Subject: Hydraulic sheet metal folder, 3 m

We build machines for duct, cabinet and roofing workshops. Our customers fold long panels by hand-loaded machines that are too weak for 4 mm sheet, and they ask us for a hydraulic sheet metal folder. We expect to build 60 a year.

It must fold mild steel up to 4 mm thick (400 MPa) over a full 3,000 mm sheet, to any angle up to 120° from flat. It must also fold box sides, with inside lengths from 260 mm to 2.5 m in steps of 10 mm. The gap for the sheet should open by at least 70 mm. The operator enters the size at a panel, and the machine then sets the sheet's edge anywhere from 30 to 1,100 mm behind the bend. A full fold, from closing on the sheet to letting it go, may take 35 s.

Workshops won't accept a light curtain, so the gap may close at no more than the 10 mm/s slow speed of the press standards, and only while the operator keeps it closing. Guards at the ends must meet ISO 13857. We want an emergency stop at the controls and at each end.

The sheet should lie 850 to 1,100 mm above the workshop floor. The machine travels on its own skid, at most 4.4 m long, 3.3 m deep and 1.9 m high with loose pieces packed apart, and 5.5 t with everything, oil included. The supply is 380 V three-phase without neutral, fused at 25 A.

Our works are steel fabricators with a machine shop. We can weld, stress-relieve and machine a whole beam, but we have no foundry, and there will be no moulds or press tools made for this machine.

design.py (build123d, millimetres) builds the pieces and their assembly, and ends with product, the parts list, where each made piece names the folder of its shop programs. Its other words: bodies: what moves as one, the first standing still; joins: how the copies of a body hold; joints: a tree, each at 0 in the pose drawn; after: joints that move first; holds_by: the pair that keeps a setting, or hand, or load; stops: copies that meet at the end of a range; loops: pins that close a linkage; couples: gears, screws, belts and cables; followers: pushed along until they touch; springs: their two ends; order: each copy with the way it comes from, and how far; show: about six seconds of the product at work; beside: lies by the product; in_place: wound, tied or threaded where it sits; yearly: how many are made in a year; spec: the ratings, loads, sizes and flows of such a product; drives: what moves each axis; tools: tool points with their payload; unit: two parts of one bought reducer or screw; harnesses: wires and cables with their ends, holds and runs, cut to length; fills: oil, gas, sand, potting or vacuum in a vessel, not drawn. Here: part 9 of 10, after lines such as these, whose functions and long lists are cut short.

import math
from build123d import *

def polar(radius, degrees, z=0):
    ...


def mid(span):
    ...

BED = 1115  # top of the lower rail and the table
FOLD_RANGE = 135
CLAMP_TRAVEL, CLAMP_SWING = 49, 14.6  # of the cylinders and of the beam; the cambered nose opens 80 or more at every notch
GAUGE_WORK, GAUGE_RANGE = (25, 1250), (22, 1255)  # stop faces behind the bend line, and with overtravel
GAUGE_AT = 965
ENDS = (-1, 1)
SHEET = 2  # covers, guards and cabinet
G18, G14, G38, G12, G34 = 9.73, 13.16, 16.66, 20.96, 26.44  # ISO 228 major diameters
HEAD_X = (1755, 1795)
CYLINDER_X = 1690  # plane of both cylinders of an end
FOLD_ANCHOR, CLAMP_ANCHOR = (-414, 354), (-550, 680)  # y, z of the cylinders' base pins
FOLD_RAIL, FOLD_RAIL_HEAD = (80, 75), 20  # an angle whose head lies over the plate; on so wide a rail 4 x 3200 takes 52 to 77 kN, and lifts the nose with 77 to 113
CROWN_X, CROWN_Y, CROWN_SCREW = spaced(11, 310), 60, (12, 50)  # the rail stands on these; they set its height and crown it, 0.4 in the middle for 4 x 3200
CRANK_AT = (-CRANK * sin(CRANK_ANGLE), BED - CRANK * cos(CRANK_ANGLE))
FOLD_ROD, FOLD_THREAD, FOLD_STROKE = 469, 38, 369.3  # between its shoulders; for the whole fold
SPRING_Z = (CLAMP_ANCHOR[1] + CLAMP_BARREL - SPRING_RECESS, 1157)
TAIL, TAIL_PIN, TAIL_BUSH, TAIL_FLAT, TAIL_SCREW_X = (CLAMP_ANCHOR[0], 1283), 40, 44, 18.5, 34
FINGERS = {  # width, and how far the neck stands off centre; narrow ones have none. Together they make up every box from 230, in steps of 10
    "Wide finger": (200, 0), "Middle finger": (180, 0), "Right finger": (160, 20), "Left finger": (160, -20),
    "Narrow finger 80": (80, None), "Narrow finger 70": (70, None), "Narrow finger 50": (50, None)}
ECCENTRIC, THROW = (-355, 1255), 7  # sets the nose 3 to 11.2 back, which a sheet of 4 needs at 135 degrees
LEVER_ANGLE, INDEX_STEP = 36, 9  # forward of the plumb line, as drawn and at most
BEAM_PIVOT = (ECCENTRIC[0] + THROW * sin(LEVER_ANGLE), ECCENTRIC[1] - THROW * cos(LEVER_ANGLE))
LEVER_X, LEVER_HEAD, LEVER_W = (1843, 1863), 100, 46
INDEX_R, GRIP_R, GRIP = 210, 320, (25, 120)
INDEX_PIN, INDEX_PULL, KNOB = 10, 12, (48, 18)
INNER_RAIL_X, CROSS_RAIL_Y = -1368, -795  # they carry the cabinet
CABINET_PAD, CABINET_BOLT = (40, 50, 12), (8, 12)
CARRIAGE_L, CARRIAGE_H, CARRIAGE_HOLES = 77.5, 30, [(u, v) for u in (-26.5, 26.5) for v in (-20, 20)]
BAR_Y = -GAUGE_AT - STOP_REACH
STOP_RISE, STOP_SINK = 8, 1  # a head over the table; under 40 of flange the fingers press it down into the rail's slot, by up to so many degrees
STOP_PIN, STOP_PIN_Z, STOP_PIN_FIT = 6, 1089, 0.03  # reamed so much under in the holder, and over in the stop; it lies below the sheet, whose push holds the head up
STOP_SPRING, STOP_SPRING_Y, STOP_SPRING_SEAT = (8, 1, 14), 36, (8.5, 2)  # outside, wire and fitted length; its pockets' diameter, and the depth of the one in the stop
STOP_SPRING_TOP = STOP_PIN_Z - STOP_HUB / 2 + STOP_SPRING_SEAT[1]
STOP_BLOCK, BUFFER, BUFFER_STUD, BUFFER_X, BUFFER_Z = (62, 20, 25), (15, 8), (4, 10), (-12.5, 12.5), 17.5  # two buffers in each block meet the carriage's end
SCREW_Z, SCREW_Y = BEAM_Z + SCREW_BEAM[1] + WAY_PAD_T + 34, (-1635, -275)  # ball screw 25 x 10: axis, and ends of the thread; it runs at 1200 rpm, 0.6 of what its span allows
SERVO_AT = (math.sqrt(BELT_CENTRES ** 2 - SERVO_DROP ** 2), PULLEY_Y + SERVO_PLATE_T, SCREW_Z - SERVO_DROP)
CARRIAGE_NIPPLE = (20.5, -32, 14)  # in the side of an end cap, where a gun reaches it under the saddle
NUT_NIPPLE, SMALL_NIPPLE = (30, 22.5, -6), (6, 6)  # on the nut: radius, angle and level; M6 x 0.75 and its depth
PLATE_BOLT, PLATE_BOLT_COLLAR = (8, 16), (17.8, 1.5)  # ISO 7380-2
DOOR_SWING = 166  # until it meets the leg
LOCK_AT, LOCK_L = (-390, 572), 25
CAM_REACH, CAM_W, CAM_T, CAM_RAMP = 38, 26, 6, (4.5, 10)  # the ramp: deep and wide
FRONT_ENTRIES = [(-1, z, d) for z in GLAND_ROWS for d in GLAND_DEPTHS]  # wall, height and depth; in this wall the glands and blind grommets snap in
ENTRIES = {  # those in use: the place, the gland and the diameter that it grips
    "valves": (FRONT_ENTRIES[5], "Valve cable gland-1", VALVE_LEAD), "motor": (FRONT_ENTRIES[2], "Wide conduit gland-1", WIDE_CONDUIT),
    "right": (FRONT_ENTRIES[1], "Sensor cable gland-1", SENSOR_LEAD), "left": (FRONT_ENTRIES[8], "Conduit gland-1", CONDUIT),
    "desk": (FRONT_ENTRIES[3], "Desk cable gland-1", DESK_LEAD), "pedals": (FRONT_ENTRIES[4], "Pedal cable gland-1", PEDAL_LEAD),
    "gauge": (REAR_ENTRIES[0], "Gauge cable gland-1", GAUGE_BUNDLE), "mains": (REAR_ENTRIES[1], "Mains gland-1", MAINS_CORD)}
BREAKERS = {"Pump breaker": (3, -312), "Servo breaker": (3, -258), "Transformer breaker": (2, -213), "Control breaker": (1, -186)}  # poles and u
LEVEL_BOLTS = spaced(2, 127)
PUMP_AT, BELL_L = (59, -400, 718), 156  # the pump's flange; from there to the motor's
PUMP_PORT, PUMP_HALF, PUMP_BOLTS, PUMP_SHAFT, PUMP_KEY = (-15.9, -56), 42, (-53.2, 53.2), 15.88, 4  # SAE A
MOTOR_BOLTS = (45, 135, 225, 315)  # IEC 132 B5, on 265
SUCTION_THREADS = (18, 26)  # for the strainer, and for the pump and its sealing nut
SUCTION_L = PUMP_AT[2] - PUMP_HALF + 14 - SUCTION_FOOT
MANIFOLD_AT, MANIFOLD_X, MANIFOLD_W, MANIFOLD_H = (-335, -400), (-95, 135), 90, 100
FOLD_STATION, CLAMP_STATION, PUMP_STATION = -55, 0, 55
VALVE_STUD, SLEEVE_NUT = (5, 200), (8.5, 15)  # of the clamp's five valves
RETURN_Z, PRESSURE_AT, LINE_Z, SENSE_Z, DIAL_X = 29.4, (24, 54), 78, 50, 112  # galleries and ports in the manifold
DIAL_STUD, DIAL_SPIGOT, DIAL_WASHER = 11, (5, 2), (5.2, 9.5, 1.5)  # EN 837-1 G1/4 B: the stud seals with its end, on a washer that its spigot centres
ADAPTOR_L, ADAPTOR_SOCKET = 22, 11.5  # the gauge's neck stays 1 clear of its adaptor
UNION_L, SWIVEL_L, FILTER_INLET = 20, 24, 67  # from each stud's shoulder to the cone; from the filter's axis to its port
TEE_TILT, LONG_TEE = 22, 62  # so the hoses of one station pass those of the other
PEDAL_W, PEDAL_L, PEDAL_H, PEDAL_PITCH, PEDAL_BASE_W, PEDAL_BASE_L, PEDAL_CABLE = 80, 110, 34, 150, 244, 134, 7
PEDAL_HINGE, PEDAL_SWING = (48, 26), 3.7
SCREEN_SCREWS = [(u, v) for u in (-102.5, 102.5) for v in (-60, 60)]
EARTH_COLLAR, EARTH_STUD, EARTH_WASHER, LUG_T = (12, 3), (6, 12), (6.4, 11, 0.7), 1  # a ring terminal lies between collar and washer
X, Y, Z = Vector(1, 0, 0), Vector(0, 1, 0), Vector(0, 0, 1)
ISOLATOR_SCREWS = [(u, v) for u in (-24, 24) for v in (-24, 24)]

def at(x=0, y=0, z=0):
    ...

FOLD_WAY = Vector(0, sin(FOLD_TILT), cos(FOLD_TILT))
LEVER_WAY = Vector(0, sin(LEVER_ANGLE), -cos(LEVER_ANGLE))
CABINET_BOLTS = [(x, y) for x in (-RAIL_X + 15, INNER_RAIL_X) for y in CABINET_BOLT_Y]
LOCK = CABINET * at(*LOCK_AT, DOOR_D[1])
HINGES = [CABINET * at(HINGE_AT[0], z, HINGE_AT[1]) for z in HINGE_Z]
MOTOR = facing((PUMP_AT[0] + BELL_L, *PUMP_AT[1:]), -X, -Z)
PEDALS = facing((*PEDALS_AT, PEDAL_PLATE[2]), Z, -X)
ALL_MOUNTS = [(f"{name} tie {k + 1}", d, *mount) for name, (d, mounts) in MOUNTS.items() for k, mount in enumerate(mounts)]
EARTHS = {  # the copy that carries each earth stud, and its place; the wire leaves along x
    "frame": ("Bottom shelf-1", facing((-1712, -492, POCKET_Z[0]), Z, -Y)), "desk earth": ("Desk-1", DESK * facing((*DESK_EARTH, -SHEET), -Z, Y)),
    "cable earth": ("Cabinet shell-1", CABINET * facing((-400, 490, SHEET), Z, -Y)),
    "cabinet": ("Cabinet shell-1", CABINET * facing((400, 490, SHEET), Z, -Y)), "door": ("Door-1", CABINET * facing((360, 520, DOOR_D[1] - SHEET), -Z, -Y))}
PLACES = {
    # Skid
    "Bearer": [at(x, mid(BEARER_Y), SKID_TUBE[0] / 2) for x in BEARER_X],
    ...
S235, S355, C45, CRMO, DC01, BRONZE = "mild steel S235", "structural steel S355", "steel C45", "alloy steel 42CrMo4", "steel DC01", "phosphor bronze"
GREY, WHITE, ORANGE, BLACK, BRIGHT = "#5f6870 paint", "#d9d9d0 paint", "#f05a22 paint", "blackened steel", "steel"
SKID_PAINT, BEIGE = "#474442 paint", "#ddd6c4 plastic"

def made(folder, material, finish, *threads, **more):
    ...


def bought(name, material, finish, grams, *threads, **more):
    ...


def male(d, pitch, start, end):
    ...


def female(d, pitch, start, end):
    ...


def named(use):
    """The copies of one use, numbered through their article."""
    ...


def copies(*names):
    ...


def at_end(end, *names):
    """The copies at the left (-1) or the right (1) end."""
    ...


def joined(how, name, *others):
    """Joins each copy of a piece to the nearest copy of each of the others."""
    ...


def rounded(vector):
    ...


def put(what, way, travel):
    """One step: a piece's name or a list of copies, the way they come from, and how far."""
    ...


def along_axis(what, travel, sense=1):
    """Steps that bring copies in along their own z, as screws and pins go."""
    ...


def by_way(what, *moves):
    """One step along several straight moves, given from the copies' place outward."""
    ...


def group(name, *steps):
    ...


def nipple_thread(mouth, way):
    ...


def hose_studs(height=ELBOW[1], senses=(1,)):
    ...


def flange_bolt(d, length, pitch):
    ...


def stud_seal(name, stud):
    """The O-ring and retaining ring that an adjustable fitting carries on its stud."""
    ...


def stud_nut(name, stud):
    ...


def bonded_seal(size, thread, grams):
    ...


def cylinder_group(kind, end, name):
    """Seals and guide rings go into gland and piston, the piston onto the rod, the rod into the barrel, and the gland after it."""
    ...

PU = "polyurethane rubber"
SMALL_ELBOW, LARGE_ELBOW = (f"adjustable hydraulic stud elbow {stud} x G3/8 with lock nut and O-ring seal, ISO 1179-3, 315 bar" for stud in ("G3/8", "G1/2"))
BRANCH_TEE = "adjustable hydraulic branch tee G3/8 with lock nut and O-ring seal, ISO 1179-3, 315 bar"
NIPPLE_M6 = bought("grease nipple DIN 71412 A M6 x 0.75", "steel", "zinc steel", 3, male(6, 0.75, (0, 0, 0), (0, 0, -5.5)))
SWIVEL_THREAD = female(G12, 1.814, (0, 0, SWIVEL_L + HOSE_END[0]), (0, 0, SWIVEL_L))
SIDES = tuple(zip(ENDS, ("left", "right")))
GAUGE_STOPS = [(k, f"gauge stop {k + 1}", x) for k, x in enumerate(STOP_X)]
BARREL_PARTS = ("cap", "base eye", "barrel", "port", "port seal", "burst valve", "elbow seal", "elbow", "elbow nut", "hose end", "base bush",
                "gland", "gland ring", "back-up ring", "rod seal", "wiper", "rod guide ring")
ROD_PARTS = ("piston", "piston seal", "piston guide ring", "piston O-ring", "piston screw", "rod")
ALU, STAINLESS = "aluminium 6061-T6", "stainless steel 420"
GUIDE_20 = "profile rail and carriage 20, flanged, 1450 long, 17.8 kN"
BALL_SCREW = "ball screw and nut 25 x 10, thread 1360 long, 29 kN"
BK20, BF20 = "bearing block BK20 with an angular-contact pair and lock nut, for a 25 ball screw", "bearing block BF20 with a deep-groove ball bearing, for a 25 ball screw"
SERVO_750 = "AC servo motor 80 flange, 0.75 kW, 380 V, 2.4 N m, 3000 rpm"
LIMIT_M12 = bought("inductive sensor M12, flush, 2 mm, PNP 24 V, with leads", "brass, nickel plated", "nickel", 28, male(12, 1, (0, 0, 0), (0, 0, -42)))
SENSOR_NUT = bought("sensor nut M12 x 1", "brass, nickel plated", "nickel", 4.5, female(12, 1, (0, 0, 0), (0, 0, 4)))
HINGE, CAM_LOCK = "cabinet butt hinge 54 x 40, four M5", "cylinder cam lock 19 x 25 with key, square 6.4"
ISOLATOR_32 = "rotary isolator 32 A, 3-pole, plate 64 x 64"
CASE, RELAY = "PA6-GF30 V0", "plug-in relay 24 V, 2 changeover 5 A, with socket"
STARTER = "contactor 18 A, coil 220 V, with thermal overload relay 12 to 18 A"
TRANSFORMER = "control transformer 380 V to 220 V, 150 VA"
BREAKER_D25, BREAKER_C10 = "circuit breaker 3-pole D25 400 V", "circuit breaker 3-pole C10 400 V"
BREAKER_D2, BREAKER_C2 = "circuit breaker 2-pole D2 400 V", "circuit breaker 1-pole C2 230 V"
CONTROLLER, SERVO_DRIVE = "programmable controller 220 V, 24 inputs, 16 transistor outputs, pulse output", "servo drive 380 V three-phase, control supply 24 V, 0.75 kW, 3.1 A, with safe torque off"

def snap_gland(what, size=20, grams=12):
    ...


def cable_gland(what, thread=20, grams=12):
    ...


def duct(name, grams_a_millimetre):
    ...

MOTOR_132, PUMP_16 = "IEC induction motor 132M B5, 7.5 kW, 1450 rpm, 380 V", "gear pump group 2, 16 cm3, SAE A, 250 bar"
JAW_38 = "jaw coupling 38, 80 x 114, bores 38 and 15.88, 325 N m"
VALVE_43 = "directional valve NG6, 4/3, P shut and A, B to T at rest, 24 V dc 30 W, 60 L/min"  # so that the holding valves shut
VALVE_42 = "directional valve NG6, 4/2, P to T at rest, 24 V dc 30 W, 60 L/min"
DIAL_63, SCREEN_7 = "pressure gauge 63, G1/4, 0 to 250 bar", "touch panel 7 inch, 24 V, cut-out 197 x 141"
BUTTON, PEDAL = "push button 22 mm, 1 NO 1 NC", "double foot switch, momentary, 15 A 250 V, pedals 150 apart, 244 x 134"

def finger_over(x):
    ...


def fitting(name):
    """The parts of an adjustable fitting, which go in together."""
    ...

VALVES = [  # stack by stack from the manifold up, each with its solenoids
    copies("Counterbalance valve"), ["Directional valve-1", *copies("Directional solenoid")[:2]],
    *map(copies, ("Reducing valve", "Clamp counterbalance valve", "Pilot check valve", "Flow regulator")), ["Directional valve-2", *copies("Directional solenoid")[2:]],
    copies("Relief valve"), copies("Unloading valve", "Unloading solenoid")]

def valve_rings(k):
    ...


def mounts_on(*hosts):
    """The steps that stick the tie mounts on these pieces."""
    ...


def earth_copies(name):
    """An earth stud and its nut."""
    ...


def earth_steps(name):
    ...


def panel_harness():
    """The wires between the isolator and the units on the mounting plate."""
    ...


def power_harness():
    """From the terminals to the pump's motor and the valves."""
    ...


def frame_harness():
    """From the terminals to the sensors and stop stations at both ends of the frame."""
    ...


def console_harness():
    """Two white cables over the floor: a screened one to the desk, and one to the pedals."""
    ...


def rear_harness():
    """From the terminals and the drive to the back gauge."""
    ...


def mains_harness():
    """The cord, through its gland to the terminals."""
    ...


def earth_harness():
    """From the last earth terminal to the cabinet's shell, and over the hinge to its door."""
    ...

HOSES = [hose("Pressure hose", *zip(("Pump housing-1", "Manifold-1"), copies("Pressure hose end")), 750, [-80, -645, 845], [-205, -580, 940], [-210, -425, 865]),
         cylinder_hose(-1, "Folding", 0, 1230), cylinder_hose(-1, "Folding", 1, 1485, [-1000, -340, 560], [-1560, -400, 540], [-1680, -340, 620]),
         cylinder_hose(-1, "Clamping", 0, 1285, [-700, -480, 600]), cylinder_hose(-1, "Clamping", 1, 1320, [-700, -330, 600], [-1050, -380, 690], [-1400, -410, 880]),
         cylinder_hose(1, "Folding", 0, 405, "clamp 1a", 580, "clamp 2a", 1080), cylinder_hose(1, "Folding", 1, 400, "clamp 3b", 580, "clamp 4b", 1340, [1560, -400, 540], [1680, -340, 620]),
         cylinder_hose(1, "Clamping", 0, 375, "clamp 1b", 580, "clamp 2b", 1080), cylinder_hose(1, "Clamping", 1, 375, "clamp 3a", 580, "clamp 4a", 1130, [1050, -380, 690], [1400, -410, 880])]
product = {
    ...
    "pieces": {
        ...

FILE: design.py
        "Guide": bought(GUIDE_20, "bearing steel", "ground steel", 3200),
        "Guide screw": {"bought": "ISO4762 M5x16", "finish": BLACK},
        "Carriage": bought(GUIDE_20, "bearing steel", "ground steel", 400, *[female(6, 1, (u, v, CARRIAGE_H), (u, v, CARRIAGE_H - 10)) for u, v in CARRIAGE_HOLES], nipple_thread(CARRIAGE_NIPPLE, -X)),
        "Small grease nipple": NIPPLE_M6,
        "Stop block": made("stop_block", S235, BLACK),
        "Buffer": bought("polyurethane stop buffer 15 x 8 with stud M4 x 10", PU, "black rubber", 4, male(BUFFER_STUD[0], 0.7, (0, 0, 0), (0, 0, -BUFFER_STUD[1]))),
        "Saddle": made("saddle", S235, BLACK),
        "Saddle screw": {"bought": "ISO4762 M6x16"},
        "Crossbar": bought("aluminium profile 80 x 80, slot 8, 2960 long", "aluminium 6063", "aluminium", 16000),
        "Saddle strip": made("saddle_strip", C45, BLACK),
        "Holder strip": made("holder_strip", C45, BRIGHT),
        "Stop holder": made("stop_holder", ALU, "aluminium"),
        "Gauge stop": made("gauge_stop", C45, BLACK),
        "Stop pin": bought("hardened dowel pin ISO 8734, 6 x 30", "steel", BRIGHT, 6.6),
        "Stop spring": bought("compression spring 8 x 1, 6.5 turns, ground ends, free length 19, 6.6 N/mm", "spring steel", "zinc steel", 0.9),
        "Stop head": made("stop_head", STAINLESS, "bright steel"),
        "Ball screw": bought(BALL_SCREW, "bearing steel", "bright steel", 5100, male(20, 1, (0, 0, -53), (0, 0, -38))),
        "Screw key": bought("parallel key DIN6885 A 5 x 5 x 20, steel C45", C45, "bright steel", 3.71),
        "Ball nut": bought(BALL_SCREW, "bearing steel", "grey steel", 572, nipple_thread(polar(*NUT_NIPPLE), Vector(polar(-1, NUT_NIPPLE[1])))),
        "Nut housing": made("nut_housing", C45, BLACK),
        "Fixed support": bought(BK20, C45, BLACK, 1035),
        "Fixed bearing": bought(BK20, "bearing steel", "ground steel", 123, female(20, 1, (0, 0, 38), (0, 0, 47))),
        "Free support": bought(BF20, C45, BLACK, 686),
        "Free bearing": bought(BF20, "bearing steel", "ground steel", 70),
        "Circlip": bought("shaft circlip DIN 471 20 x 1.2, groove 19 x 1.3", "spring steel", BLACK, 1.308),
        "Support screw": {"bought": "ISO4762 M8x70"},
        "Screw pulley": bought("timing pulley HTD 5M, 36 teeth, 15 mm belt, bore 17, keyway", "aluminium", "aluminium", 135, female(4, 0.7, (0, 8.5, 4), (0, 19, 4))),
        "Motor pulley": bought("timing pulley HTD 5M, 24 teeth, 15 mm belt, bore 19, keyway", "aluminium", "aluminium", 50, female(4, 0.7, (0, 9.5, 4), (0, 16, 4))),
        "Pulley screw": {"bought": "ISO4026 M4x6", "finish": BLACK},  # with thread lock
        "Belt": bought("timing belt HTD 5M, 15 wide, endless, 450 long, 90 teeth", "rubber", "black rubber", 23, flexible=True),
        "Servo plate": made("servo_plate", S235, GREY),
        "Servo housing": bought(SERVO_750, "aluminium and steel", "black paint", 2088),
        "Servo shaft": bought(SERVO_750, C45, "steel", 312),
        "Servo strip": made("servo_strip", C45, BLACK),
        "Servo screw": {"bought": "ISO4762 M6x25"},  # at the ball nut with thread lock
        "Belt guard": made("belt_guard", DC01, ORANGE),
        "Limit bracket": made("limit_bracket", S235, "zinc steel"),
        "Limit bracket screw": {"bought": "ISO4762 M5x10"},
        "Limit sensor": LIMIT_M12,
        "Limit sensor nut": SENSOR_NUT,
        # Cabinet
        "Cabinet shell": made("cabinet_shell", DC01, WHITE),
        "Cabinet roof": made("cabinet_roof", DC01, WHITE),
        "Cabinet floor": made("cabinet_floor", DC01, WHITE),
        "Plate bolt": bought("socket button screw with collar M8 x 16, class 10.9", "alloy steel", BLACK, 11, male(PLATE_BOLT[0], 1.25, (0, 0, 0), (0, 0, -PLATE_BOLT[1]))),
        "Cabinet bolt": flange_bolt(*CABINET_BOLT, 1.25),
        "Plate boss": made("plate_boss", S235, WHITE),
        "Mounting plate": made("mounting_plate", "galvanised steel DX51D", "zinc steel"),
        "Door": made("door", DC01, WHITE),
        "Door seal": bought("self-adhesive EPDM foam strip 20 x 10", "foam", "black rubber", 70),
        "Name plate": made("name_plate", "aluminium 5052-H32", "#303438 paint"),
        "Fixed leaf": bought(HINGE, "zinc", "black paint", 35),
        "Door leaf": bought(HINGE, "zinc", "black paint", 28),
        "Leaf screw": {"bought": "ISO7380 M5x10", "finish": BLACK},
        "Leaf nut": {"bought": "CLINCH M5"},
        "Lock barrel": bought(CAM_LOCK, "zinc", "chrome", 26, male(19, 1, (0, 0, 0), (0, 0, -LOCK_L))),
        "Lock nut": bought("lock nut M19 x 1", "steel", "zinc steel", 3, female(19, 1, (0, 0, 0), (0, 0, 3))),
        "Lock plug": bought(CAM_LOCK, "zinc", "black plastic", 24, female(5, 0.8, (0, 0, -LOCK_L - CAM_T), (0, 0, 13 - CAM_T - LOCK_L))),
        "Lock cam": bought("ramped lock cam 38 x 26 x 6, square 6.5", "zinc", "zinc steel", 38),
        "Isolator front": bought(ISOLATOR_32, "ABS", "yellow plastic", 36),
        "Isolator body": bought(ISOLATOR_32, "PA6", "#1c4f9c plastic", 170, *[female(4, 0.7, (u, v, -SHEET), (u, v, -SHEET - 12)) for u, v in ISOLATOR_SCREWS]),
        "Isolator screw": {"bought": "ISO7045 M4x16"},
        "Top duct": duct("Top duct", 0.3),
        "Top duct cover": duct("Top duct", 0.07),
        "Middle duct": duct("Middle duct", 0.3),
        "Middle duct cover": duct("Middle duct", 0.07),
        "Bottom duct": duct("Bottom duct", 0.3),
        "Bottom duct cover": duct("Bottom duct", 0.07),
        "Front duct": duct("Front duct", 0.3),
        "Front duct cover": duct("Front duct", 0.07),
        "Rear duct": duct("Rear duct", 0.3),
        "Rear duct cover": duct("Rear duct", 0.07),
        "Short duct": duct("Short duct", 0.3),
        "Short duct cover": duct("Short duct", 0.07),
        "Plate screw": {"bought": "ISO7045 M4x6"},
        "Top rail": bought("mounting rail IEC 60715 35 x 7.5, 546 long", "steel", "zinc steel", 190),
        "Terminal rail": bought("mounting rail IEC 60715 35 x 7.5, 370 long", "steel", "zinc steel", 130),
        "Pump breaker": bought(BREAKER_D25, CASE, "white plastic", 335),
        "Pump breaker handle": bought(BREAKER_D25, CASE, "black plastic", 3),
        "Servo breaker": bought(BREAKER_C10, CASE, "white plastic", 335),
        "Servo breaker handle": bought(BREAKER_C10, CASE, "black plastic", 3),
        "Transformer breaker": bought(BREAKER_D2, CASE, "white plastic", 227),
        "Transformer breaker handle": bought(BREAKER_D2, CASE, "black plastic", 2),
        "Control breaker": bought(BREAKER_C2, CASE, "white plastic", 113),
        "Control breaker handle": bought(BREAKER_C2, CASE, "black plastic", 1),
        "Contactor": bought(STARTER, CASE, "dark grey plastic", 270),
        "Contactor front": bought(STARTER, CASE, BEIGE, 60),
        "Overload relay": bought(STARTER, CASE, "dark grey plastic", 85),
        "Overload front": bought(STARTER, CASE, BEIGE, 40),
        "Controller": bought(CONTROLLER, CASE, "#2b2b2e plastic", 610),
        "Terminal cover": bought(CONTROLLER, "PC", "clear", 3.5),
        "Serial plug": bought(CONTROLLER, "PA6", "green plastic", 2),
        "Relay socket": bought(RELAY, CASE, "black plastic", 35),
        "Relay": bought(RELAY, "PC", "#2c302e plastic", 35),
        "Relay lever": bought(RELAY, "PA6", "green plastic", 0.2),
        "Terminal": bought("feed-through screw terminal for rail 35, 6.2 wide, 4 mm2 or 2 x 1.5 in a twin ferrule, 32 A", CASE, "grey plastic", 8.7),
        "Power terminal": bought("feed-through screw terminal for rail 35, 8.2 wide, 6 mm2 with ferrule, 41 A", CASE, "grey plastic", 13),
        "Earth terminal": bought("earth screw terminal for rail 35, 6.2 wide, 4 mm2 or 2 x 1.5 in a twin ferrule", CASE, "#9cc020 plastic", 20),
        "Servo drive": bought(SERVO_DRIVE, CASE, "#232326 plastic", 1500),
        "Drive supply plug": bought(SERVO_DRIVE, "PA6", "green plastic", 4),
        "Drive mains plug": bought(SERVO_DRIVE, "PA6", BEIGE, 6),
        "Drive link plug": bought(SERVO_DRIVE, "PA6", BEIGE, 10),
        "Drive motor plug": bought(SERVO_DRIVE, "PA6", BEIGE, 8),
        "Drive encoder plug": bought(SERVO_DRIVE, "PA6", "grey plastic", 10),
        "Transformer": bought(TRANSFORMER, "steel and copper", "black paint", 3000),
        "Primary terminals": bought(TRANSFORMER, "PA6", "#f07030 plastic", 30),
        "Secondary terminals": bought(TRANSFORMER, "PA6", "#f07030 plastic", 25),
        "Transformer plate": bought(TRANSFORMER, "brass", "brass", 12),
        "Power supply": bought("enclosed power supply 220 V to 24 V 6.5 A, 150 W, power factor 0.95, shuts off on overload", "aluminium", "aluminium", 480),
        "Unit screw": {"bought": "ISO7045 M4x8"},
        # Power unit
        "Tank shell": made("tank_shell", S235, GREY),
        "Tank end": made("tank_end", S235, GREY),
        "Drain end": made("drain_end", S235, GREY),
        "Baffle": made("baffle", S235, "steel"),
        "Tank rim": made("tank_rim", S235, GREY),
        "Hatch ring": made("hatch_ring", S235, GREY),
        "Hatch gasket": made("hatch_gasket", "rubber NBR", "black rubber"),
        "Hatch cover": made("hatch_cover", S235, GREY),
        "Tank foot": made("tank_foot", S235, GREY),
        "Tank bolt": {"bought": "ISO4017 M10x35"},
        "Lid gasket": made("lid_gasket", "rubber NBR", "black rubber"),
        "Tank lid": made("tank_lid", S235, GREY),
        "Lid bolt": {"bought": "ISO4017 M8x20"},
        "Level gauge": bought("oil level gauge, two M10 banjo bolts 127 apart, with their seals", "PA12", "clear", 150, *[male(10, 1.5, (0, v, 0), (0, v, -15)) for v in LEVEL_BOLTS]),
        "Level gauge nut": {"bought": "ISO4032 M10"},  # with thread lock
        "Drain plug": bought("screw plug DIN 910 G3/8", "steel", "zinc steel", 36, male(G38, 1.337, (0, 0, 0), (0, 0, -10))),
        "Breather": bought("filler breather G3/4, 10 micron", "PA6", "black plastic", 90, male(G34, 1.814, (0, 0, 0), (0, 0, -12))),
        "Motor housing": bought(MOTOR_132, "aluminium", "#2f5d8a paint", 40480),
        "Motor cowl": bought(MOTOR_132, "mild steel", "#2f5d8a paint", 1380),
        "Motor shaft": bought(MOTOR_132, C45, "steel", 4140),
        "Motor bolt": {"bought": "ISO4017 M12x30"},  # with thread lock
        "Motor hub": bought(JAW_38, "steel", "steel", 1450, female(8, 1.25, (0, -19, 20), (0, -40, 20))),
        "Spider": bought(JAW_38, PU, "red", 58),
        "Pump hub": bought(JAW_38, "steel", "steel", 1800, female(8, 1.25, (0, -PUMP_SHAFT / 2, 100), (0, -40, 100))),
        "Bell housing": bought("bell housing 300 x 156 with foot, IEC 132 to SAE A", "aluminium", "aluminium", 7500, *[female(12, 1.75, polar(132.5, a, BELL_L), polar(132.5, a, BELL_L - 20)) for a in MOTOR_BOLTS], *[female(10, 1.5, (0, v, 0), (0, v, 20)) for v in PUMP_BOLTS]),
        "Bell bolt": {"bought": "ISO4017 M10x25"},  # with thread lock
        "Pump housing": bought(PUMP_16, "aluminium", "aluminium", 2544, *[female(d, 1.814, (PUMP_PORT[0], e * PUMP_HALF, PUMP_PORT[1]), (PUMP_PORT[0], e * (PUMP_HALF - 17), PUMP_PORT[1])) for e, d in zip(ENDS, (G34, G12))]),
        "Pump shaft": bought(PUMP_16, "steel", "steel", 86),
        "Suction pipe": made("suction_pipe", S235, "steel", *[male(G34, 1.814, (0, 0, z), (0, 0, z - e * run)) for e, z, run in zip(ENDS, (0, SUCTION_L), SUCTION_THREADS)]),
        "Suction nut": stud_nut("sealing lock nut G3/4 with a PTFE ring in its face", G34),
        "Pipe grommet": bought("pipe grommet 27 in 34, NBR", "rubber NBR", "black rubber", 9),
        "Strainer": bought("suction strainer G3/4, 125 micron, 50 L/min", "steel", "zinc steel", 180, female(G34, 1.814, (0, 0, 0), (0, 0, -16))),

        "Manifold": made("manifold", C45, BLACK, *[female(G38, 1.337, (x, e * MANIFOLD_W / 2, LINE_Z), (x, e * (MANIFOLD_W / 2 - 13), LINE_Z)) for x in (FOLD_STATION, CLAMP_STATION) for e in ENDS]),
        "Manifold screw": {"bought": "ISO4762 M8x110"},  # with thread sealant
        "Gallery plug": bought("screw plug DIN 910 G1/8", "steel", "zinc steel", 11, male(G18, 0.907, (0, 0, 0), (0, 0, -10))),
        "Gallery plug seal": bonded_seal("1/8", G18, 1.5),
        "Valve O-ring": {"bought": "ORING 9.25x1.78"},
        "Relief valve": bought("stack relief valve NG6, P to T, set to 180 bar", "cast iron", "dark grey paint", 1200),
        "Reducing valve": bought("stack reducing valve NG6, in P, 30 to 170 bar", "cast iron", "dark grey paint", 1200),
        "Pilot check valve": bought("stack pilot-operated check valve NG6, in A and B", "cast iron", "dark grey paint", 1000),
        "Counterbalance valve": bought("stack counterbalance valve NG6, in A, set to 60 bar", "cast iron", "dark grey paint", 1300),
        "Clamp counterbalance valve": bought("stack counterbalance valve NG6, in B, piloted from A, set to 30 bar", "cast iron", "dark grey paint", 1300),  # so the beam can't run ahead of its oil
        "Flow regulator": bought("stack 3-way flow regulator NG6, fixed 4.5 L/min into A and the rest to T, with return check", "cast iron", "dark grey paint", 1300),
        "Directional valve": bought(VALVE_43, "cast iron", "dark grey paint", 1000),
        "Directional solenoid": bought(VALVE_43, "steel and copper", "black", 486),
        "Unloading valve": bought(VALVE_42, "cast iron", "dark grey paint", 1000),
        "Unloading solenoid": bought(VALVE_42, "steel and copper", "black", 486),
        "Valve screw": {"bought": "ISO4762 M5x80", "finish": BLACK},
        "Valve stud": bought("stud with sleeve nut, M5 x 200 under the nut, class 12.9, of a bolt kit for five stacked NG6 valves", "steel", BLACK, 36, male(5, 0.8, (0, 0, 12 - VALVE_STUD[1]), (0, 0, -VALVE_STUD[1]))),
        "Folding tee": bought(f"long {BRANCH_TEE}", "steel", "zinc steel", 170, male(G38, 1.337, (0, 0, 9), (0, 0, -12)), *hose_studs(LONG_TEE, ENDS)),
        "Folding tee nut": stud_nut(f"long {BRANCH_TEE}", G38),
        "Folding tee seal": stud_seal(f"long {BRANCH_TEE}", G38),
        "Clamping tee": bought(BRANCH_TEE, "steel", "zinc steel", 130, male(G38, 1.337, (0, 0, 9), (0, 0, -12)), *hose_studs(senses=ENDS)),
        "Clamping tee nut": stud_nut(BRANCH_TEE, G38),
        "Clamping tee seal": stud_seal(BRANCH_TEE, G38),
        "Pressure elbow": bought(LARGE_ELBOW, "steel", "zinc steel", 127, male(G12, 1.814, (0, 0, 9), (0, 0, -12)), *hose_studs()),
        "Pressure elbow nut": stud_nut(LARGE_ELBOW, G12),
        "Pressure elbow seal": stud_seal(LARGE_ELBOW, G12),
        "Return union": bought("hydraulic male adaptor G1/2 x G1/2, BS 5200", "steel", "zinc steel", 70, male(G12, 1.814, (0, 0, 0), (0, 0, -14)), male(G12, 1.814, (0, 0, 8), (0, 0, UNION_L))),
        "Return union seal": bonded_seal("1/2", G12, 3.5),
        "Return swivel": bought("hydraulic adaptor G3/4 male x G1/2 swivel nut, BS 5200", "steel", "zinc steel", 150, male(G34, 1.814, (0, 0, 0), (0, 0, -14)), SWIVEL_THREAD),
        "Return swivel seal": bonded_seal("3/4", G34, 5),
        "Return filter": bought("tank-top return filter G3/4, 25 micron, 60 L/min", "aluminium", "aluminium", 900, female(G34, 1.814, (FILTER_INLET, 0, RETURN_Z), (FILTER_INLET - 14, 0, RETURN_Z))),
        "Instrument seal": bonded_seal("1/4", G14, 2),
        "Gauge adaptor": bought("gauge adaptor G1/4 male x G1/4 female EN 837-1, 400 bar", "steel", "zinc steel", 65, male(G14, 1.337, (0, 0, 0), (0, 0, -12)),
                                female(G14, 1.337, (0, 0, ADAPTOR_L), (0, 0, ADAPTOR_L - ADAPTOR_SOCKET))),
        "Gauge sealing washer": bought("gauge sealing washer EN 837-1 for G1/4, 5.2 x 9.5 x 1.5", "copper", "copper", 0.7),
        "Pressure gauge": bought(DIAL_63, "stainless steel", "steel", 180, male(G14, 1.337, (0, 0, 0), (0, 0, -DIAL_STUD))),
        "Gauge face": bought(DIAL_63, "aluminium", "white paint", 5),
        "Transmitter": bought("pressure transmitter G1/4, 0 to 250 bar, 24 V, switching output", "stainless steel", "steel", 70, male(G14, 1.337, (0, 0, 0), (0, 0, -12))),
        # Console
        "Console base": made("console_base", S235, GREY),
        "Console post": made("console_post", S235, GREY),
        "Desk back": made("desk_back", DC01, GREY),
        "Desk": made("desk", DC01, WHITE),
        "Console screw": {"bought": "ISO7380 M4x8"},
        "Desk nut": {"bought": "CLINCH M4"},
        "Screen": bought(SCREEN_7, "ABS", "dark grey plastic", 560, *[female(3, 0.5, (u, v, 0), (u, v, 5)) for u, v in SCREEN_SCREWS]),
        "Screen glass": bought(SCREEN_7, "glass", "#10202c plastic", 40),
        "Button body": bought(BUTTON, "PA6", "chrome", 14, male(22, 1.5, (0, 0, 0), (0, 0, -13))),
        "Button cap": bought(BUTTON, "PA6", "green plastic", 2),
        "Button contacts": bought(BUTTON, "PA6", "grey plastic", 32, female(22, 1.5, (0, 0, -SHEET), (0, 0, -13))),
        "Pedal plate": made("pedal_plate", S235, GREY),
        "Foot switch": bought(PEDAL, "abs", "black plastic", 510),
        "Clamp pedal": bought(PEDAL, "abs", "yellow plastic", 46),
        "Fold pedal": bought(PEDAL, "abs", "yellow plastic", 46),
        "Pedal hood": made("pedal_hood", DC01, ORANGE),
        "Pedal divider": made("pedal_divider", S235, ORANGE),
        # Wiring and hoses
        "Tie mount": bought("self-adhesive cable tie mount 25 x 25", "PA6", "black plastic", 2),
        "Earth stud": bought("earthing weld stud M6 x 12 with collar", "steel, copper plated", "copper", 5, male(6, 1, (0, 0, EARTH_COLLAR[1]), (0, 0, EARTH_COLLAR[1] + EARTH_STUD[1]))),
        "Earth nut": bought("hexagon nut M6 with captive toothed lock washer", "steel", "zinc steel", 2.8, female(6, 1, (0, 0, EARTH_WASHER[2]), (0, 0, EARTH_WASHER[2] + 5.2))),
        "Mains gland": cable_gland("8 to 13"),
        "Gauge cable gland": cable_gland("four cables, with a multiple insert", 25, 19),
        "Wide conduit gland": snap_gland("conduit 12, 9 to 17", 25, 19),
        "Conduit gland": snap_gland("conduit 10"),
        "Valve cable gland": snap_gland("8 to 13"),
        "Sensor cable gland": snap_gland("5 to 9"),
        "Desk cable gland": snap_gland("5 to 9"),
        "Pedal cable gland": snap_gland("5 to 9"),
        "Blanking plug": bought("blind rubber grommet for an M20 entry, sheet 2", "rubber", "black rubber", 3),
        "Gland nut": bought("nylon lock nut M20 x 1.5", "PA6", "black plastic", 2, female(20, 1.5, (0, 0, 0), (0, 0, 5))),
        "Wide gland nut": bought("nylon lock nut M25 x 1.5", "PA6", "black plastic", 3, female(25, 1.5, (0, 0, 0), (0, 0, 5))),
        "Guard grommet": bought("rubber grommet, hole 14, sheet 2", "rubber", "black rubber", 1),
        "Hose clamp": bought("twin hose clamp DIN 3015-3, 2 x 17", "PP", "green plastic", 30),
        "Hose clamp bolt": {"bought": "ISO4017 M6x35"},  # with thread sealant
    },
    "bodies": {
        "frame": [],
        "folding beam": copies("Folding plate", "Folding tube", "Crowning ledge", "Crowning screw", "Crowning nut", "Inner arm", "Outer arm", "Arm spacer", "Folding rail",
                               "Folding rail screw, thread lock", "Pivot shims", "Pivot pin", "Pivot set screw",
                               "Crank pin", "Crank nipple", "Crank set screw", "Encoder coupling", "Coupling screw", "Encoder shaft"),
        "clamping beam": copies("Sloping plate", "Seat bar", "Crest plate", "Back plate", "Belly plate", "Belly end", "Clamping rib", "Left cheek", "Right cheek", "Cheek boss", "Beam bearing", "Tail bush",
                                *FINGERS, "Finger nut", "Finger screw"),
        **{f"{side} {kind.lower()} barrel": at_end(e, *[f"{kind} {name}" for name in BARREL_PARTS])
           for e, side in SIDES for kind in ("Folding", "Clamping")},
        **{f"{side} folding rod": at_end(e, *[f"Folding {name}" for name in ROD_PARTS], "Rod eye", "Rod eye bush", "Rod eye screw") for e, side in SIDES},
        **{f"{side} clamping rod": at_end(e, *[f"Clamping {name}" for name in ROD_PARTS], "Spring seat", "Sensor flag", "Rod lock nut", "Clevis", "Tail pin", "Tail nipple", "Tail set screw")
           for e, side in SIDES},
        **{f"{side} lever": at_end(e, "Eccentric", "Beam bearing ball", "Pivot sleeve", "Lever", "Collar", "Collar screw", "Grip", "Plunger body") for e, side in SIDES},
        **{f"{side} plunger": at_end(e, "Plunger pin") for e, side in SIDES},
        "gauge": copies("Carriage", "Carriage nipple", "Saddle", "Saddle screw", "Crossbar", "Saddle strip", "Crossbar screw", "Holder strip", "Stop holder", "Gauge stop screw",
                        "Stop pin", "Stop spring", "Ball nut", "Ball nut screw", "Ball nut nipple", "Nut housing"),
        **{name: [named(use)[k] for use in ("Gauge stop", "Stop head")] for k, name, x in GAUGE_STOPS},
        "gauge screw": copies("Ball screw", "Screw key", "Fixed bearing", "Free bearing", "Circlip", "Screw pulley", "Screw pulley screw"),
        "servo rotor": copies("Servo shaft", "Motor pulley", "Motor pulley screw"),
        "door": copies("Door", "Door seal", "Name plate", "Door leaf", "Door leaf screw", "Door leaf nut", "Lock barrel", "Lock nut") + earth_copies("door"),
        "lock": copies("Lock plug", "Lock cam", "Lock cam screw"),
        "pump rotor": copies("Motor shaft", "Motor hub", "Spider", "Pump hub", "Hub screw", "Pump shaft"),
        "clamp pedal": copies("Clamp pedal"),
        "fold pedal": copies("Fold pedal"),
    },
    "joins": [
        *[[runner, bearer, "weld"] for runner in copies("Runner", "Table runner") for bearer in copies("Bearer")], *joined("weld", "Middle bearer", "Table runner"),
        *joined("weld", "Skid boss", "Runner"), *joined("weld", "Left head plate", "Side plate"), *joined("weld", "Right head plate", "Side plate"), *joined("weld", "Foot pad", "Side plate"),
        *joined("weld", "Top shelf", "Side plate", "Web"), *joined("weld", "Bottom shelf", "Side plate", "Web"), *joined("weld", "Panel strip", "Top shelf", "Bottom shelf"),
        *[[tie, plate, "weld"] for tie in copies("Tie") for plate in copies("Side plate", "Bottom shelf")],
        *joined("weld", "Pivot post", "Web", "Top shelf"), *joined("weld", "Inner anchor boss", "Web"), *joined("weld", "Outer anchor boss", "Side plate"),
        *joined("weld", "Side plate", "Front plate"), *joined("weld", "Web", "Front plate", "Deck", "Brace"), *joined("weld", "Deck", "Front plate"),
        *joined("weld", "Brace", "Front plate", "Deck"), *joined("weld", "Lower rib", "Front plate", "Deck"),
        *joined("weld", "Seat gusset", "Brace"), *joined("weld", "Gauge seat", "Seat gusset", "Brace"),
        *joined("weld", "Crowning ledge", "Folding plate"),
        *joined("weld", "Folding tube", "Folding plate"), *joined("weld", "Inner arm", "Folding plate", "Folding tube"), *joined("weld", "Arm spacer", "Inner arm", "Outer arm"),
        ["Pivot bush-1", "Left head plate-1", "press"], ["Pivot bush-2", "Right head plate-1", "press"],
        ["Journal bush-1", "Left head plate-1", "press"], ["Journal bush-2", "Right head plate-1", "press"], *joined("press", "Spigot bush", "Pivot post"),
        *[join for kind in ("Folding", "Clamping") for join in (*joined("weld", f"{kind} cap", f"{kind} barrel"), *joined("weld", f"{kind} port", f"{kind} barrel"),
                                                                *joined("weld", f"{kind} base eye", f"{kind} cap"), *joined("press", f"{kind} base bush", f"{kind} base eye"))],
        *[join for kind in ("Folding", "Clamping") for seal, seat in (("rod seal", "gland"), ("wiper", "gland"), ("piston O-ring", "piston")) for join in joined("press", f"{kind} {seal}", f"{kind} {seat}")],
        *[join for kind in ("Folding", "Clamping") for join in joined("press", f"{kind} port seal", f"{kind} burst valve")],
        *[join for stud in ("Drain plug", "Gallery plug", "Return union", "Return swivel") for join in joined("press", f"{stud} seal", stud)],
        *joined("press", "Gauge adaptor", "Instrument seal"), *joined("press", "Transmitter", "Instrument seal"), *joined("press", "Screw key", "Ball screw"), *joined("snap", "Circlip", "Ball screw"),
        *[join for kind in ("Folding", "Clamping") for join in joined("snap", f"{kind} rod guide ring", f"{kind} gland")],
        *[[ring, valve[0], "press"] for k, valve in enumerate(VALVES) for ring in valve_rings(k)],
        *[[gland, "Cabinet shell-1", "snap"] for entry, gland, d in ENTRIES.values() if entry in FRONT_ENTRIES], *joined("snap", "Blanking plug", "Cabinet shell"),
        *joined("snap", "Pipe grommet", "Tank lid"), *joined("snap", "Guard grommet", "Guard"), *joined("snap", "Pivot cover grommet", "Left pivot cover front"),
        *joined("press", "Rod eye bush", "Rod eye"), *joined("press", "Stop pin", "Stop holder"), *joined("press", "Stop head", "Gauge stop"),
        *joined("weld", "Crest plate", "Sloping plate"), *joined("weld", "Back plate", "Sloping plate"), *joined("weld", "Belly plate", "Seat bar", "Back plate"), *joined("weld", "Clamping rib", "Sloping plate", "Seat bar", "Back plate"),
        *joined("weld", "Seat bar", "Sloping plate"), *joined("weld", "Belly end", "Seat bar", "Sloping plate", "Back plate", "Clamping rib"), *[[copies("Clamping rib")[k], "Belly plate-1", "weld"] for k in (0, -1)],
        *[join for cheek in ("Left cheek", "Right cheek") for join in joined("weld", cheek, "Sloping plate", "Back plate", "Belly end", "Cheek boss")],
        *[[ring, f"{side.capitalize()} cheek-1", "press"] for e, side in SIDES for ring in at_end(e, "Beam bearing", "Tail bush")],
        *joined("weld", "Left leg", "Rear member", "Edge tube", "Low rail", "Leg plate", "Leg cap"), *joined("weld", "Right leg", "Rear member", "Edge tube", "Low rail", "Leg plate", "Leg cap"),
        *joined("weld", "Post", "Rear member"), *joined("weld", "Panel tab", "Rear member"), *joined("weld", "Rail end", "Low rail"), *joined("weld", "Inner rail", "Post"),
        *joined("weld", "Cross rail", "Low rail", "Inner rail"),
        *[[pad, "Inner rail-1" if x == INNER_RAIL_X else "Low rail-1", "weld"] for pad, (x, y) in zip(copies("Cabinet pad"), CABINET_BOLTS)],
        *[[stud, f"{side.capitalize()} side cover-1", "press"] for e, side in SIDES for stud in at_end(e, "Cover stud")],
        *joined("weld", "Stiffener", "Rear panel"), *joined("weld", "Guard stay", "Guard"), *joined("weld", "Stop plate", "Guard stay"),
        *joined("crimp", "Tie nut", "Tie"), *joined("crimp", "Slat nut", "Rear member"), *joined("crimp", "Hanger nut", "Rear member"),
        *joined("weld", "Guide pad", "Guide beam"), *joined("weld", "Fixed pad", "Screw beam", "Servo plate"), *joined("weld", "Free pad", "Screw beam"), *joined("press", "Desk nut", "Desk back"),
        *[[nut, f"{side.capitalize()} leg-1", "crimp"] for e, side in SIDES for nut in at_end(e, "Leg nut")],
        *joined("weld", "Pivot cover back", "Pivot cover"), *joined("weld", "Left pivot cover front", "Pivot cover"), *joined("weld", "Right pivot cover front", "Pivot cover"),
        *joined("weld", "Guide beam", "Beam foot", "Hanger"), *joined("weld", "Screw beam", "Beam foot", "Hanger", "Servo plate"),
        *joined("weld", "Cabinet roof", "Cabinet shell"), *joined("weld", "Cabinet floor", "Cabinet shell"), *joined("weld", "Plate boss", "Cabinet shell"),
        *joined("glue", "Door seal", "Door"), *joined("glue", "Name plate", "Door"), *joined("press", "Door leaf nut", "Door"), *joined("press", "Fixed leaf nut", "Cabinet shell"),
        *[[unit, "Top rail-1", "snap"] for unit in copies(*BREAKERS, "Contactor", "Controller", "Relay socket")], *[[unit, "Terminal rail-1", "snap"] for unit in copies("Terminal", "Power terminal", "Earth terminal")],
        *[[earth_copies(name)[0], host, "weld"] for name, (host, place) in EARTHS.items()],
        *joined("press", "Inner rail plug", "Inner rail"), *joined("press", "Guide beam plug", "Guide beam"), *joined("press", "Screw beam plug", "Screw beam"),
        *[[f"{name}-1", "Tank shell-1", "weld"] for name in ("Tank end", "Drain end", "Baffle", "Tank rim")], *joined("weld", "Tank rim", "Tank end", "Drain end"),
        *joined("weld", "Tank foot", "Tank shell"), *joined("weld", "Hatch ring", "Tank shell"), *joined("weld", "Drain port", "Drain end"), *joined("glue", "Screen glass", "Screen"),
        *joined("weld", "Console post", "Console base", "Desk back"), *joined("weld", "Pedal divider", "Pedal hood"),
        *[[copy, host, "glue"] for copy, (name, d, host, *place) in zip(copies("Tie mount"), ALL_MOUNTS)],
    ],
    "joints": [
        {"name": "fold", "type": "hinge", "on": "frame", "moves": "folding beam", "at": [0, 0, BED], "axis": [1, 0, 0], "range": [0, FOLD_RANGE], "holds_by": "load"},  # the counterbalance valve holds it on the oil in its cylinders
        *[joint for e, side in SIDES for joint in (
            {"name": f"{side} folding swing", "type": "hinge", "on": "frame", "moves": f"{side} folding barrel", "at": [e * CYLINDER_X, *FOLD_ANCHOR], "axis": [1, 0, 0], "range": [-9, 2]},
            {"name": f"{side} folding stroke", "type": "slide", "on": f"{side} folding barrel", "moves": f"{side} folding rod", "at": [e * CYLINDER_X, *CRANK_AT], "axis": rounded(FOLD_WAY), "range": [0, FOLD_STROKE]},
            {"name": f"{side} clamping swing", "type": "hinge", "on": "frame", "moves": f"{side} clamping barrel", "at": [e * CYLINDER_X, *CLAMP_ANCHOR], "axis": [1, 0, 0], "range": [-0.3, 1.3]},
            {"name": f"{side} clamping stroke", "type": "slide", "on": f"{side} clamping barrel", "moves": f"{side} clamping rod", "at": [e * CYLINDER_X, *TAIL], "axis": [0, 0, -1], "range": [0, CLAMP_TRAVEL],
             "after": {"left setting": 0}},  # it shuts at every notch of the levers, each time on a slightly different stroke
            {"name": f"{side} setting", "type": "hinge", "on": "frame", "moves": f"{side} lever", "at": [e * mid(HEAD_X), *ECCENTRIC], "axis": [1, 0, 0], "range": [-2 * LEVER_ANGLE, 0],
             "after": {"left clamping stroke": CLAMP_TRAVEL, "left index": INDEX_PULL, "right index": INDEX_PULL}, "holds_by": [*at_end(e, "Plunger pin"), *at_end(e, "Quadrant")]},
            {"name": f"{side} index", "type": "slide", "on": f"{side} lever", "moves": f"{side} plunger", "at": rounded(Vector(e * LEVER_X[1], *ECCENTRIC) + LEVER_WAY * INDEX_R), "axis": [e, 0, 0],
             "range": [0, INDEX_PULL], "holds_by": [*at_end(e, "Plunger pin"), *at_end(e, "Plunger body")]})],
        {"name": "clamp pivot", "type": "hinge", "on": "left lever", "moves": "clamping beam", "at": [-CYLINDER_X, *BEAM_PIVOT], "axis": [1, 0, 0], "range": [0, CLAMP_SWING + 2 * LEVER_ANGLE]},  # against the eccentric, which turns in it
        {"name": "gauge", "type": "slide", "on": "frame", "moves": "gauge", "at": [0, BAR_Y, SCREW_Z], "axis": [0, -1, 0], "range": [g - GAUGE_AT for g in GAUGE_RANGE]},
        *[{"name": name, "type": "hinge", "on": "gauge", "moves": name, "at": [x, BAR_Y, STOP_PIN_Z], "axis": [1, 0, 0], "range": [-STOP_SINK, 0]} for k, name, x in GAUGE_STOPS],
        {"name": "gauge screw", "type": "hinge", "on": "frame", "moves": "gauge screw", "at": [0, SCREW_Y[0], SCREW_Z], "axis": [0, 1, 0]},
        {"name": "servo", "type": "hinge", "on": "frame", "moves": "servo rotor", "at": list(SERVO_AT), "axis": [0, 1, 0]},
        {"name": "door", "type": "hinge", "on": "frame", "moves": "door", "at": rounded(HINGES[0].position), "axis": [0, 0, 1], "range": [0, DOOR_SWING], "after": {"lock": 90}, "holds_by": "hand"},
        {"name": "lock", "type": "hinge", "on": "door", "moves": "lock", "at": rounded(LOCK.position), "axis": [1, 0, 0], "range": [0, 90], "holds_by": ["Lock plug-1", "Lock barrel-1"]},
        {"name": "pump", "type": "hinge", "on": "frame", "moves": "pump rotor", "at": list(PUMP_AT), "axis": [1, 0, 0]},
        *[{"name": name.lower(), "type": "hinge", "on": "frame", "moves": name.lower(), "at": rounded((PEDALS * at(e * PEDAL_PITCH / 2, *PEDAL_HINGE)).position), "axis": [-1, 0, 0],
           "range": [0, PEDAL_SWING], "holds_by": [f"{name}-1", "Foot switch-1"]} for e, name in zip(ENDS, ("Clamp pedal", "Fold pedal"))],
    ],
    "loops": [
        *[{"between": [f"{side} folding rod", "folding beam"], "at": [e * CYLINDER_X, *CRANK_AT], "axis": [1, 0, 0]} for e, side in SIDES],
        *[{"between": [f"{side} clamping rod", "clamping beam"], "at": [e * CYLINDER_X, *TAIL], "axis": [1, 0, 0]} for e, side in SIDES],
        {"between": ["right lever", "clamping beam"], "at": [CYLINDER_X, *BEAM_PIVOT], "axis": [1, 0, 0]},
    ],
    "stops": [
        *[{"joint": "gauge", "at": g - GAUGE_AT, "between": [carriage, stop]} for g, carriage, stop in zip(GAUGE_RANGE, ("Carriage-1", "Carriage-2"), ("Buffer-3", "Buffer-1"))],
        *[stop for e, side in SIDES for stop in (
            {"joint": f"{side} folding stroke", "at": 0, "between": at_end(e, "Folding piston", "Folding cap")},
            {"joint": f"{side} folding stroke", "at": FOLD_STROKE, "between": at_end(e, "Folding piston", "Folding gland")},
            *[{"joint": f"{side} setting", "at": angle, "between": at_end(e, "Plunger body", "Quadrant")} for angle in (-2 * LEVER_ANGLE, 0)],
            {"joint": f"{side} clamping stroke", "at": 0, "between": ["Right finger-1", "Lower rail-1"]},
            {"joint": f"{side} clamping stroke", "at": CLAMP_TRAVEL, "between": at_end(e, "Clamping piston", "Clamping cap")})],
        {"joint": "door", "at": DOOR_SWING, "between": ["Door-1", "Left leg-1"]},
        *[{"joint": name, "at": 0, "between": [named(use)[k] for use in ("Gauge stop", "Stop holder")]} for k, name, x in GAUGE_STOPS],
    ],
    "couples": [
        {"follows": "gauge screw", "drive": "gauge", "ratio": 36, "between": ["Ball screw-1", "Ball nut-1"], "unit": True},
        {"follows": "servo", "drive": "gauge screw", "between": ["Motor pulley-1", "Screw pulley-1"], "belt": "Belt-1"},
    ],
    "springs": [{"copy": f"Clamp spring-{k + 1}", "from": [f"{side} clamping barrel", [e * CYLINDER_X, TAIL[0], SPRING_Z[0]]],
                 "to": [f"{side} clamping rod", [e * CYLINDER_X, TAIL[0], SPRING_Z[1]]]} for k, (e, side) in enumerate(SIDES)]
    + [{"copy": named("Stop spring")[k], "from": ["gauge", rounded(PLACES["Stop spring"][k].position)], "to": [name, [x, BAR_Y + STOP_SPRING_Y, STOP_SPRING_TOP]]} for k, name, x in GAUGE_STOPS],
    "followers": [{"joint": name, "between": [named("Stop head")[k], finger_over(x)], "toward": 1} for k, name, x in GAUGE_STOPS],
    "drives": [
        # An 80 bore gives 85 kN at 170 bar, on a crank arm of 70 or more; 22 L/min fill both in 10 s. Their brake is the counterbalance valve, with a burst valve on each
        *[{"joint": f"{side} folding stroke", "by": at_end(e, "Folding barrel", "Folding rod"), "rated": 85000, "peak": 90000, "speed": 36, "brake": True} for e, side in SIDES],
        # A 100 bore gives 133 kN at 170 bar. The regulator's 4.5 L/min shut them at 4.77 mm/s, which is 8.4 at the nose; the whole flow opens them at 29.
        # Their brake is the pilot check, with a burst valve on each
        *[{"joint": f"{side} clamping stroke", "by": at_end(e, "Clamping barrel", "Clamping rod"), "rated": 133000, "peak": 133000, "speed": 4.77, "brake": True} for e, side in SIDES],
        # 2.4 N m through 24:36 and a lead of 10.
        {"joint": "gauge", "by": ["Servo housing-1", "Servo shaft-1"], "rated": 2000, "peak": 6000, "speed": 200, "brake": False},
        {"joint": "pump", "by": ["Motor housing-1", "Motor shaft-1"], "rated": 49, "peak": 110, "speed": 8700, "brake": False},
    ],
    # Supply: 380 V three-phase and earth, 18 A, fused 25 A at the wall; a 4 x 4 cord to the terminals, and wires of 6 in the full ducts.
    #   Breaker D25, contactor and overload relay feed the pump motor, 15 A, by four wires of 4 in a conduit.
    #   Breaker C10 feeds the servo drive, 2.2 A, by wires of 1.5; the drive feeds the servo by 4 x 0.75 and reads it by 4 x 0.25, both screened.
    #   Behind it breaker D2 feeds the transformer, which gives 220 V 0.7 A through breaker C2 to controller, contactor coil and the 24 V 6.5 A supply.
    # 24 V: the drive's controls and the screen; relay K1 works the contactor, and K7 feeds K2 to K6, which feed the five solenoids, 1.25 A each and two at a time.
    #   Controller inputs: encoder, home sensor, transmitter, two open sensors, two gap sensors, two limit sensors, drive ready, buttons and pedals.
    #   The clamp shuts only while its pedal is held. When either gap sensor falls off it halts, and goes on once the pedal has been let go and pressed anew.
    #   Cables: 14 x 0.75 to the valves and the transmitter, 8 x 0.5 to the right end, wires of 0.5 in a conduit to the left end, 10 x 0.5 screened to the desk, 3 x 0.75 to the pedals.
    #   The three stop buttons lie in series; they drop all relays, and so contactor and solenoids, and open both safe-torque-off inputs of the drive.
    # Earth: the four earth terminals grip their rail on the galvanised plate; wires bond frame, console, cabinet, door, motors, transformer, supply and drive.
    #   The neutral of the 220 V and the 0 V of the 24 V are each earthed at one point.
    # Oil: 22 L/min at 170 bar, from the pump to the manifold and from its four tees to both ports of each cylinder, by DN10 hoses.
    "harnesses": [*HOSES, panel_harness(), power_harness(), frame_harness(), console_harness(), rear_harness(), mains_harness(), earth_harness()],
    "tools": [{"on": "Lower rail-1", "at": [0, -90, BED], "payload_kg": 126}, {"on": "Folding rail-1", "at": [0, FOLD_RAIL[0] / 2, BED], "payload_kg": 60}],
    "beside": ["Console base-1", "Pedal plate-1"],  # desk and pedals stand free on the floor, each on its cable
    "fills": [{"in": "Tank shell-1", "of": "mineral oil", "litres": 100}],
    "order": [
        {"put": copies("Bearer", "Middle bearer")},
        put(copies("Runner", "Table runner"), Z, 100), put("Skid boss", Z, 30),
        group("frame", {"put": ["Front plate-1"]}, put("Lower rib", -Y, 300), put("Deck", Z, 100), put("Brace", -Y, 300), put("Seat gusset", -Y, 300), put("Gauge seat", -Y, 300),
              put("Web", -Y, 700), put("Top shelf", -Y, 400), put("Pivot post", Z, 250), put("Bottom shelf", -Z, 100), put("Panel strip", -Y, 50), *along_axis("Inner anchor boss", 200), put("Tie", -Z, 100),
              *[put(at_end(e, "Outer anchor boss"), e * X, 100) for e in ENDS], *[put(at_end(e, "Side plate"), e * X, 100) for e in ENDS],
              put(copies("Left head plate", "Right head plate"), Z, 100), *[put(at_end(e, "Foot pad"), e * X, 100) for e in ENDS]),
        put(["@frame"], Z, 300),
        *along_axis("Skid bolt", 50), *along_axis("Tie nut", 30), *earth_steps("frame"), *mounts_on("Tie", "Bottom shelf", "Top shelf", "Panel strip", "Side plate", "Left head plate", "Right head plate"),
        put("Lower rail", Z, 60), *along_axis("Lower rail screw", 60),
        *along_axis("Pivot bush", 60, -1), *along_axis("Journal bush", 60, -1), *along_axis("Spigot bush", 60), *along_axis("Pivot nipple", 20),
        *[step for e, side in SIDES for step in (*cylinder_group("Clamping", e, f"{side} clamping cylinder"), put([f"@{side} clamping cylinder"], Z, 300))],
        *along_axis("Clamping port seal", 10), *along_axis("Clamping burst valve", 20), *along_axis(fitting("Clamping elbow"), 20),
        *[step for e, side in SIDES for step in cylinder_group("Folding", e, f"{side} folding cylinder")],
        *[group(f"{side} eye", {"put": at_end(e, "Rod eye")}, put(at_end(e, "Rod eye bush"), -X, 60)) for e, side in SIDES],
        *[group(f"crowning {k}", {"put": [f"Crowning screw-{k}"]}, put([f"Crowning nut-{k}"], Z, 50)) for k, x in enumerate(CROWN_X, 1)],
        group("folding beam", {"put": ["Folding plate-1"]}, put("Folding tube", Y, 50), put("Crowning ledge", Y, 50), put("Inner arm", Y, 350), put("Arm spacer", Y, 250), put("Outer arm", Y, 350),
              *[by_way([f"@crowning {k}"], -40 * Z, 220 * Y) for k, x in enumerate(CROWN_X, 1)], put("Folding rail", Z, 80),
              *along_axis("Folding rail screw, thread lock", 70), *[put([f"@{side} eye"], -FOLD_WAY, 150) for e, side in SIDES], *along_axis("Crank pin", 130),
              *along_axis("Crank set screw", 40), *along_axis("Crank nipple", 15), *[put([f"@{side} folding cylinder"], -FOLD_WAY, 200) for e, side in SIDES],
              *along_axis("Rod eye screw", 15)),
        put(["@folding beam"], FOLD_WAY, 1200),
        put("Pivot shims", Y, 220), *along_axis("Pivot pin", 180), *along_axis("Pivot set screw", 50),
        *[by_way(at_end(e, "Anchor pin"), -360 * e * X, -500 * Y) for e in ENDS], put("Keeper", -Z, 12), *along_axis("Keeper screw", 30), *along_axis("Anchor nipple", 15),
        *[by_way(at_end(e, "Clamping hose end") + at_end(e, "Folding hose end")[:1], -280 * e * X, -500 * Y) for e in ENDS],
        group("pump", {"put": copies("Pump housing", "Pump shaft")}, put("Pump hub", X, 40), *along_axis(copies("Hub screw")[1:], 40)),
        group("suction pipe", {"put": ["Suction pipe-1"]}, put("Suction nut", Z, 30)),
        group("pump set", {"put": copies("Motor housing", "Motor cowl", "Motor shaft")}, put("Motor hub", -X, 60), *along_axis(copies("Hub screw")[:1], 30), put("Spider", -X, 30), put("Bell housing", -X, 170),
              *[by_way([bolt], 32 * X, (MOTOR * Location(polar(90, a))).position - MOTOR.position) for bolt, a in zip(copies("Motor bolt"), MOTOR_BOLTS)],
              put(["@pump"], -X, 100), *along_axis("Pump screw", 40), put(fitting("Pressure elbow")[::2], Z, 20),
              put(["@suction pipe"], -Z, 30)),
        group("valve block", {"put": ["Manifold-1"]}, *along_axis(copies("Gallery plug seal", "Instrument seal", "Return union seal"), 10),
              *along_axis("Gallery plug", 15), *along_axis("Transmitter", 20), *along_axis(fitting("Folding tee") + fitting("Clamping tee"), 20),
              *along_axis("Tee hose end", 70), put(fitting("Pressure elbow")[1::2], X, 20),
              *along_axis("Return union", 20), put("Gauge adaptor", Z, 20), put("Gauge sealing washer", Z, 20), put(copies("Pressure gauge", "Gauge face"), Z, 20),
              *[step for k, valve in enumerate(VALVES) for step in (group(f"valve {k + 1}", {"put": valve}, put(valve_rings(k), -Z, 5)), put([f"@valve {k + 1}"], Z, 100))],
              *along_axis("Valve screw", 100), *along_axis("Valve stud", 220)),
        group("lid", {"put": ["Tank lid-1"]}, put("Pipe grommet", Z, 15), put("Breather", Z, 20), put("Hose clamp", Z, 10), *along_axis("Hose clamp bolt", 40),
              put("Return filter", Z, 120), *along_axis("Filter screw", 30), *along_axis("Return swivel seal", 10), *along_axis("Return swivel", 20),
              put(["@valve block"], X, 30), *along_axis("Manifold screw", 120), put(["@pump set"], Z, 180), *along_axis("Bell bolt", 28), *along_axis("Pressure hose end", 20),
              put("Strainer", -Z, 20)),
        group("power unit", {"put": ["Tank shell-1"]}, put(copies("Tank end", "Drain end", "Baffle"), Z, 270), put("Tank rim", Z, 20), put("Tank foot", -Z, 20),
              *[put(f"Hatch {name}", -Y, 30) for name in ("ring", "gasket", "cover", "bolt")],
              put("Drain port", X, 10), *along_axis("Level gauge", 20), by_way("Level gauge nut", 40 * Y, 250 * Z), *along_axis("Drain plug seal", 10), *along_axis("Drain plug", 15),
              put("Lid gasket", Z, 10), put(["@lid"], Z, 270), *along_axis("Lid bolt", 30),
              *mounts_on("Tank shell", "Tank lid")),
        put(["@power unit"], -Y, 600), *[by_way(at_end(e, "Tank bolt"), 40 * Z, 80 * e * X, -800 * Y) for e in ENDS],
        *[group(f"end stop {k + 1}", {"put": [stop]}, *along_axis(copies("Buffer")[2 * k:2 * k + 2], 15)) for k, stop in enumerate(copies("Stop block"))],
        *[step for e, side in SIDES for step in (
            group(f"{side} guide", {"put": at_end(e, "Guide beam")}, put(at_end(e, "Guide pad"), Z, 20), put(at_end(e, "Beam foot"), -Z, 20), put(at_end(e, "Hanger"), -Y, 20),
                  put(at_end(e, "Guide beam plug"), Y, 20), put(at_end(e, "Guide"), Z, 40), put(at_end(e, "Guide screw"), Z, 30), put(at_end(e, "Carriage"), Y, 1300),
                  put([f"@end stop {k + 1}" for k, place in enumerate(PLACES["Stop block"]) if place.position.X * e > 0], Z, 30),
                  put(at_end(e, "Stop block screw"), Z, 45), *along_axis(at_end(e, "Carriage nipple"), 10)),
            put([f"@{side} guide"], -Y, 300))],
        group("screw", {"put": copies("Ball screw", "Ball nut")}, put("Nut housing", Y, 1100), *along_axis("Ball nut screw", 35), *along_axis("Ball nut nipple", 10),
              put(copies("Fixed support", "Fixed bearing"), -Y, 90), put(copies("Free support", "Free bearing"), Y, 30), {"put": ["Circlip-1"], "in_place": "opened"},
              *along_axis("Screw key", 10), put("Screw pulley", -Y, 35), *along_axis("Screw pulley screw", 15)),
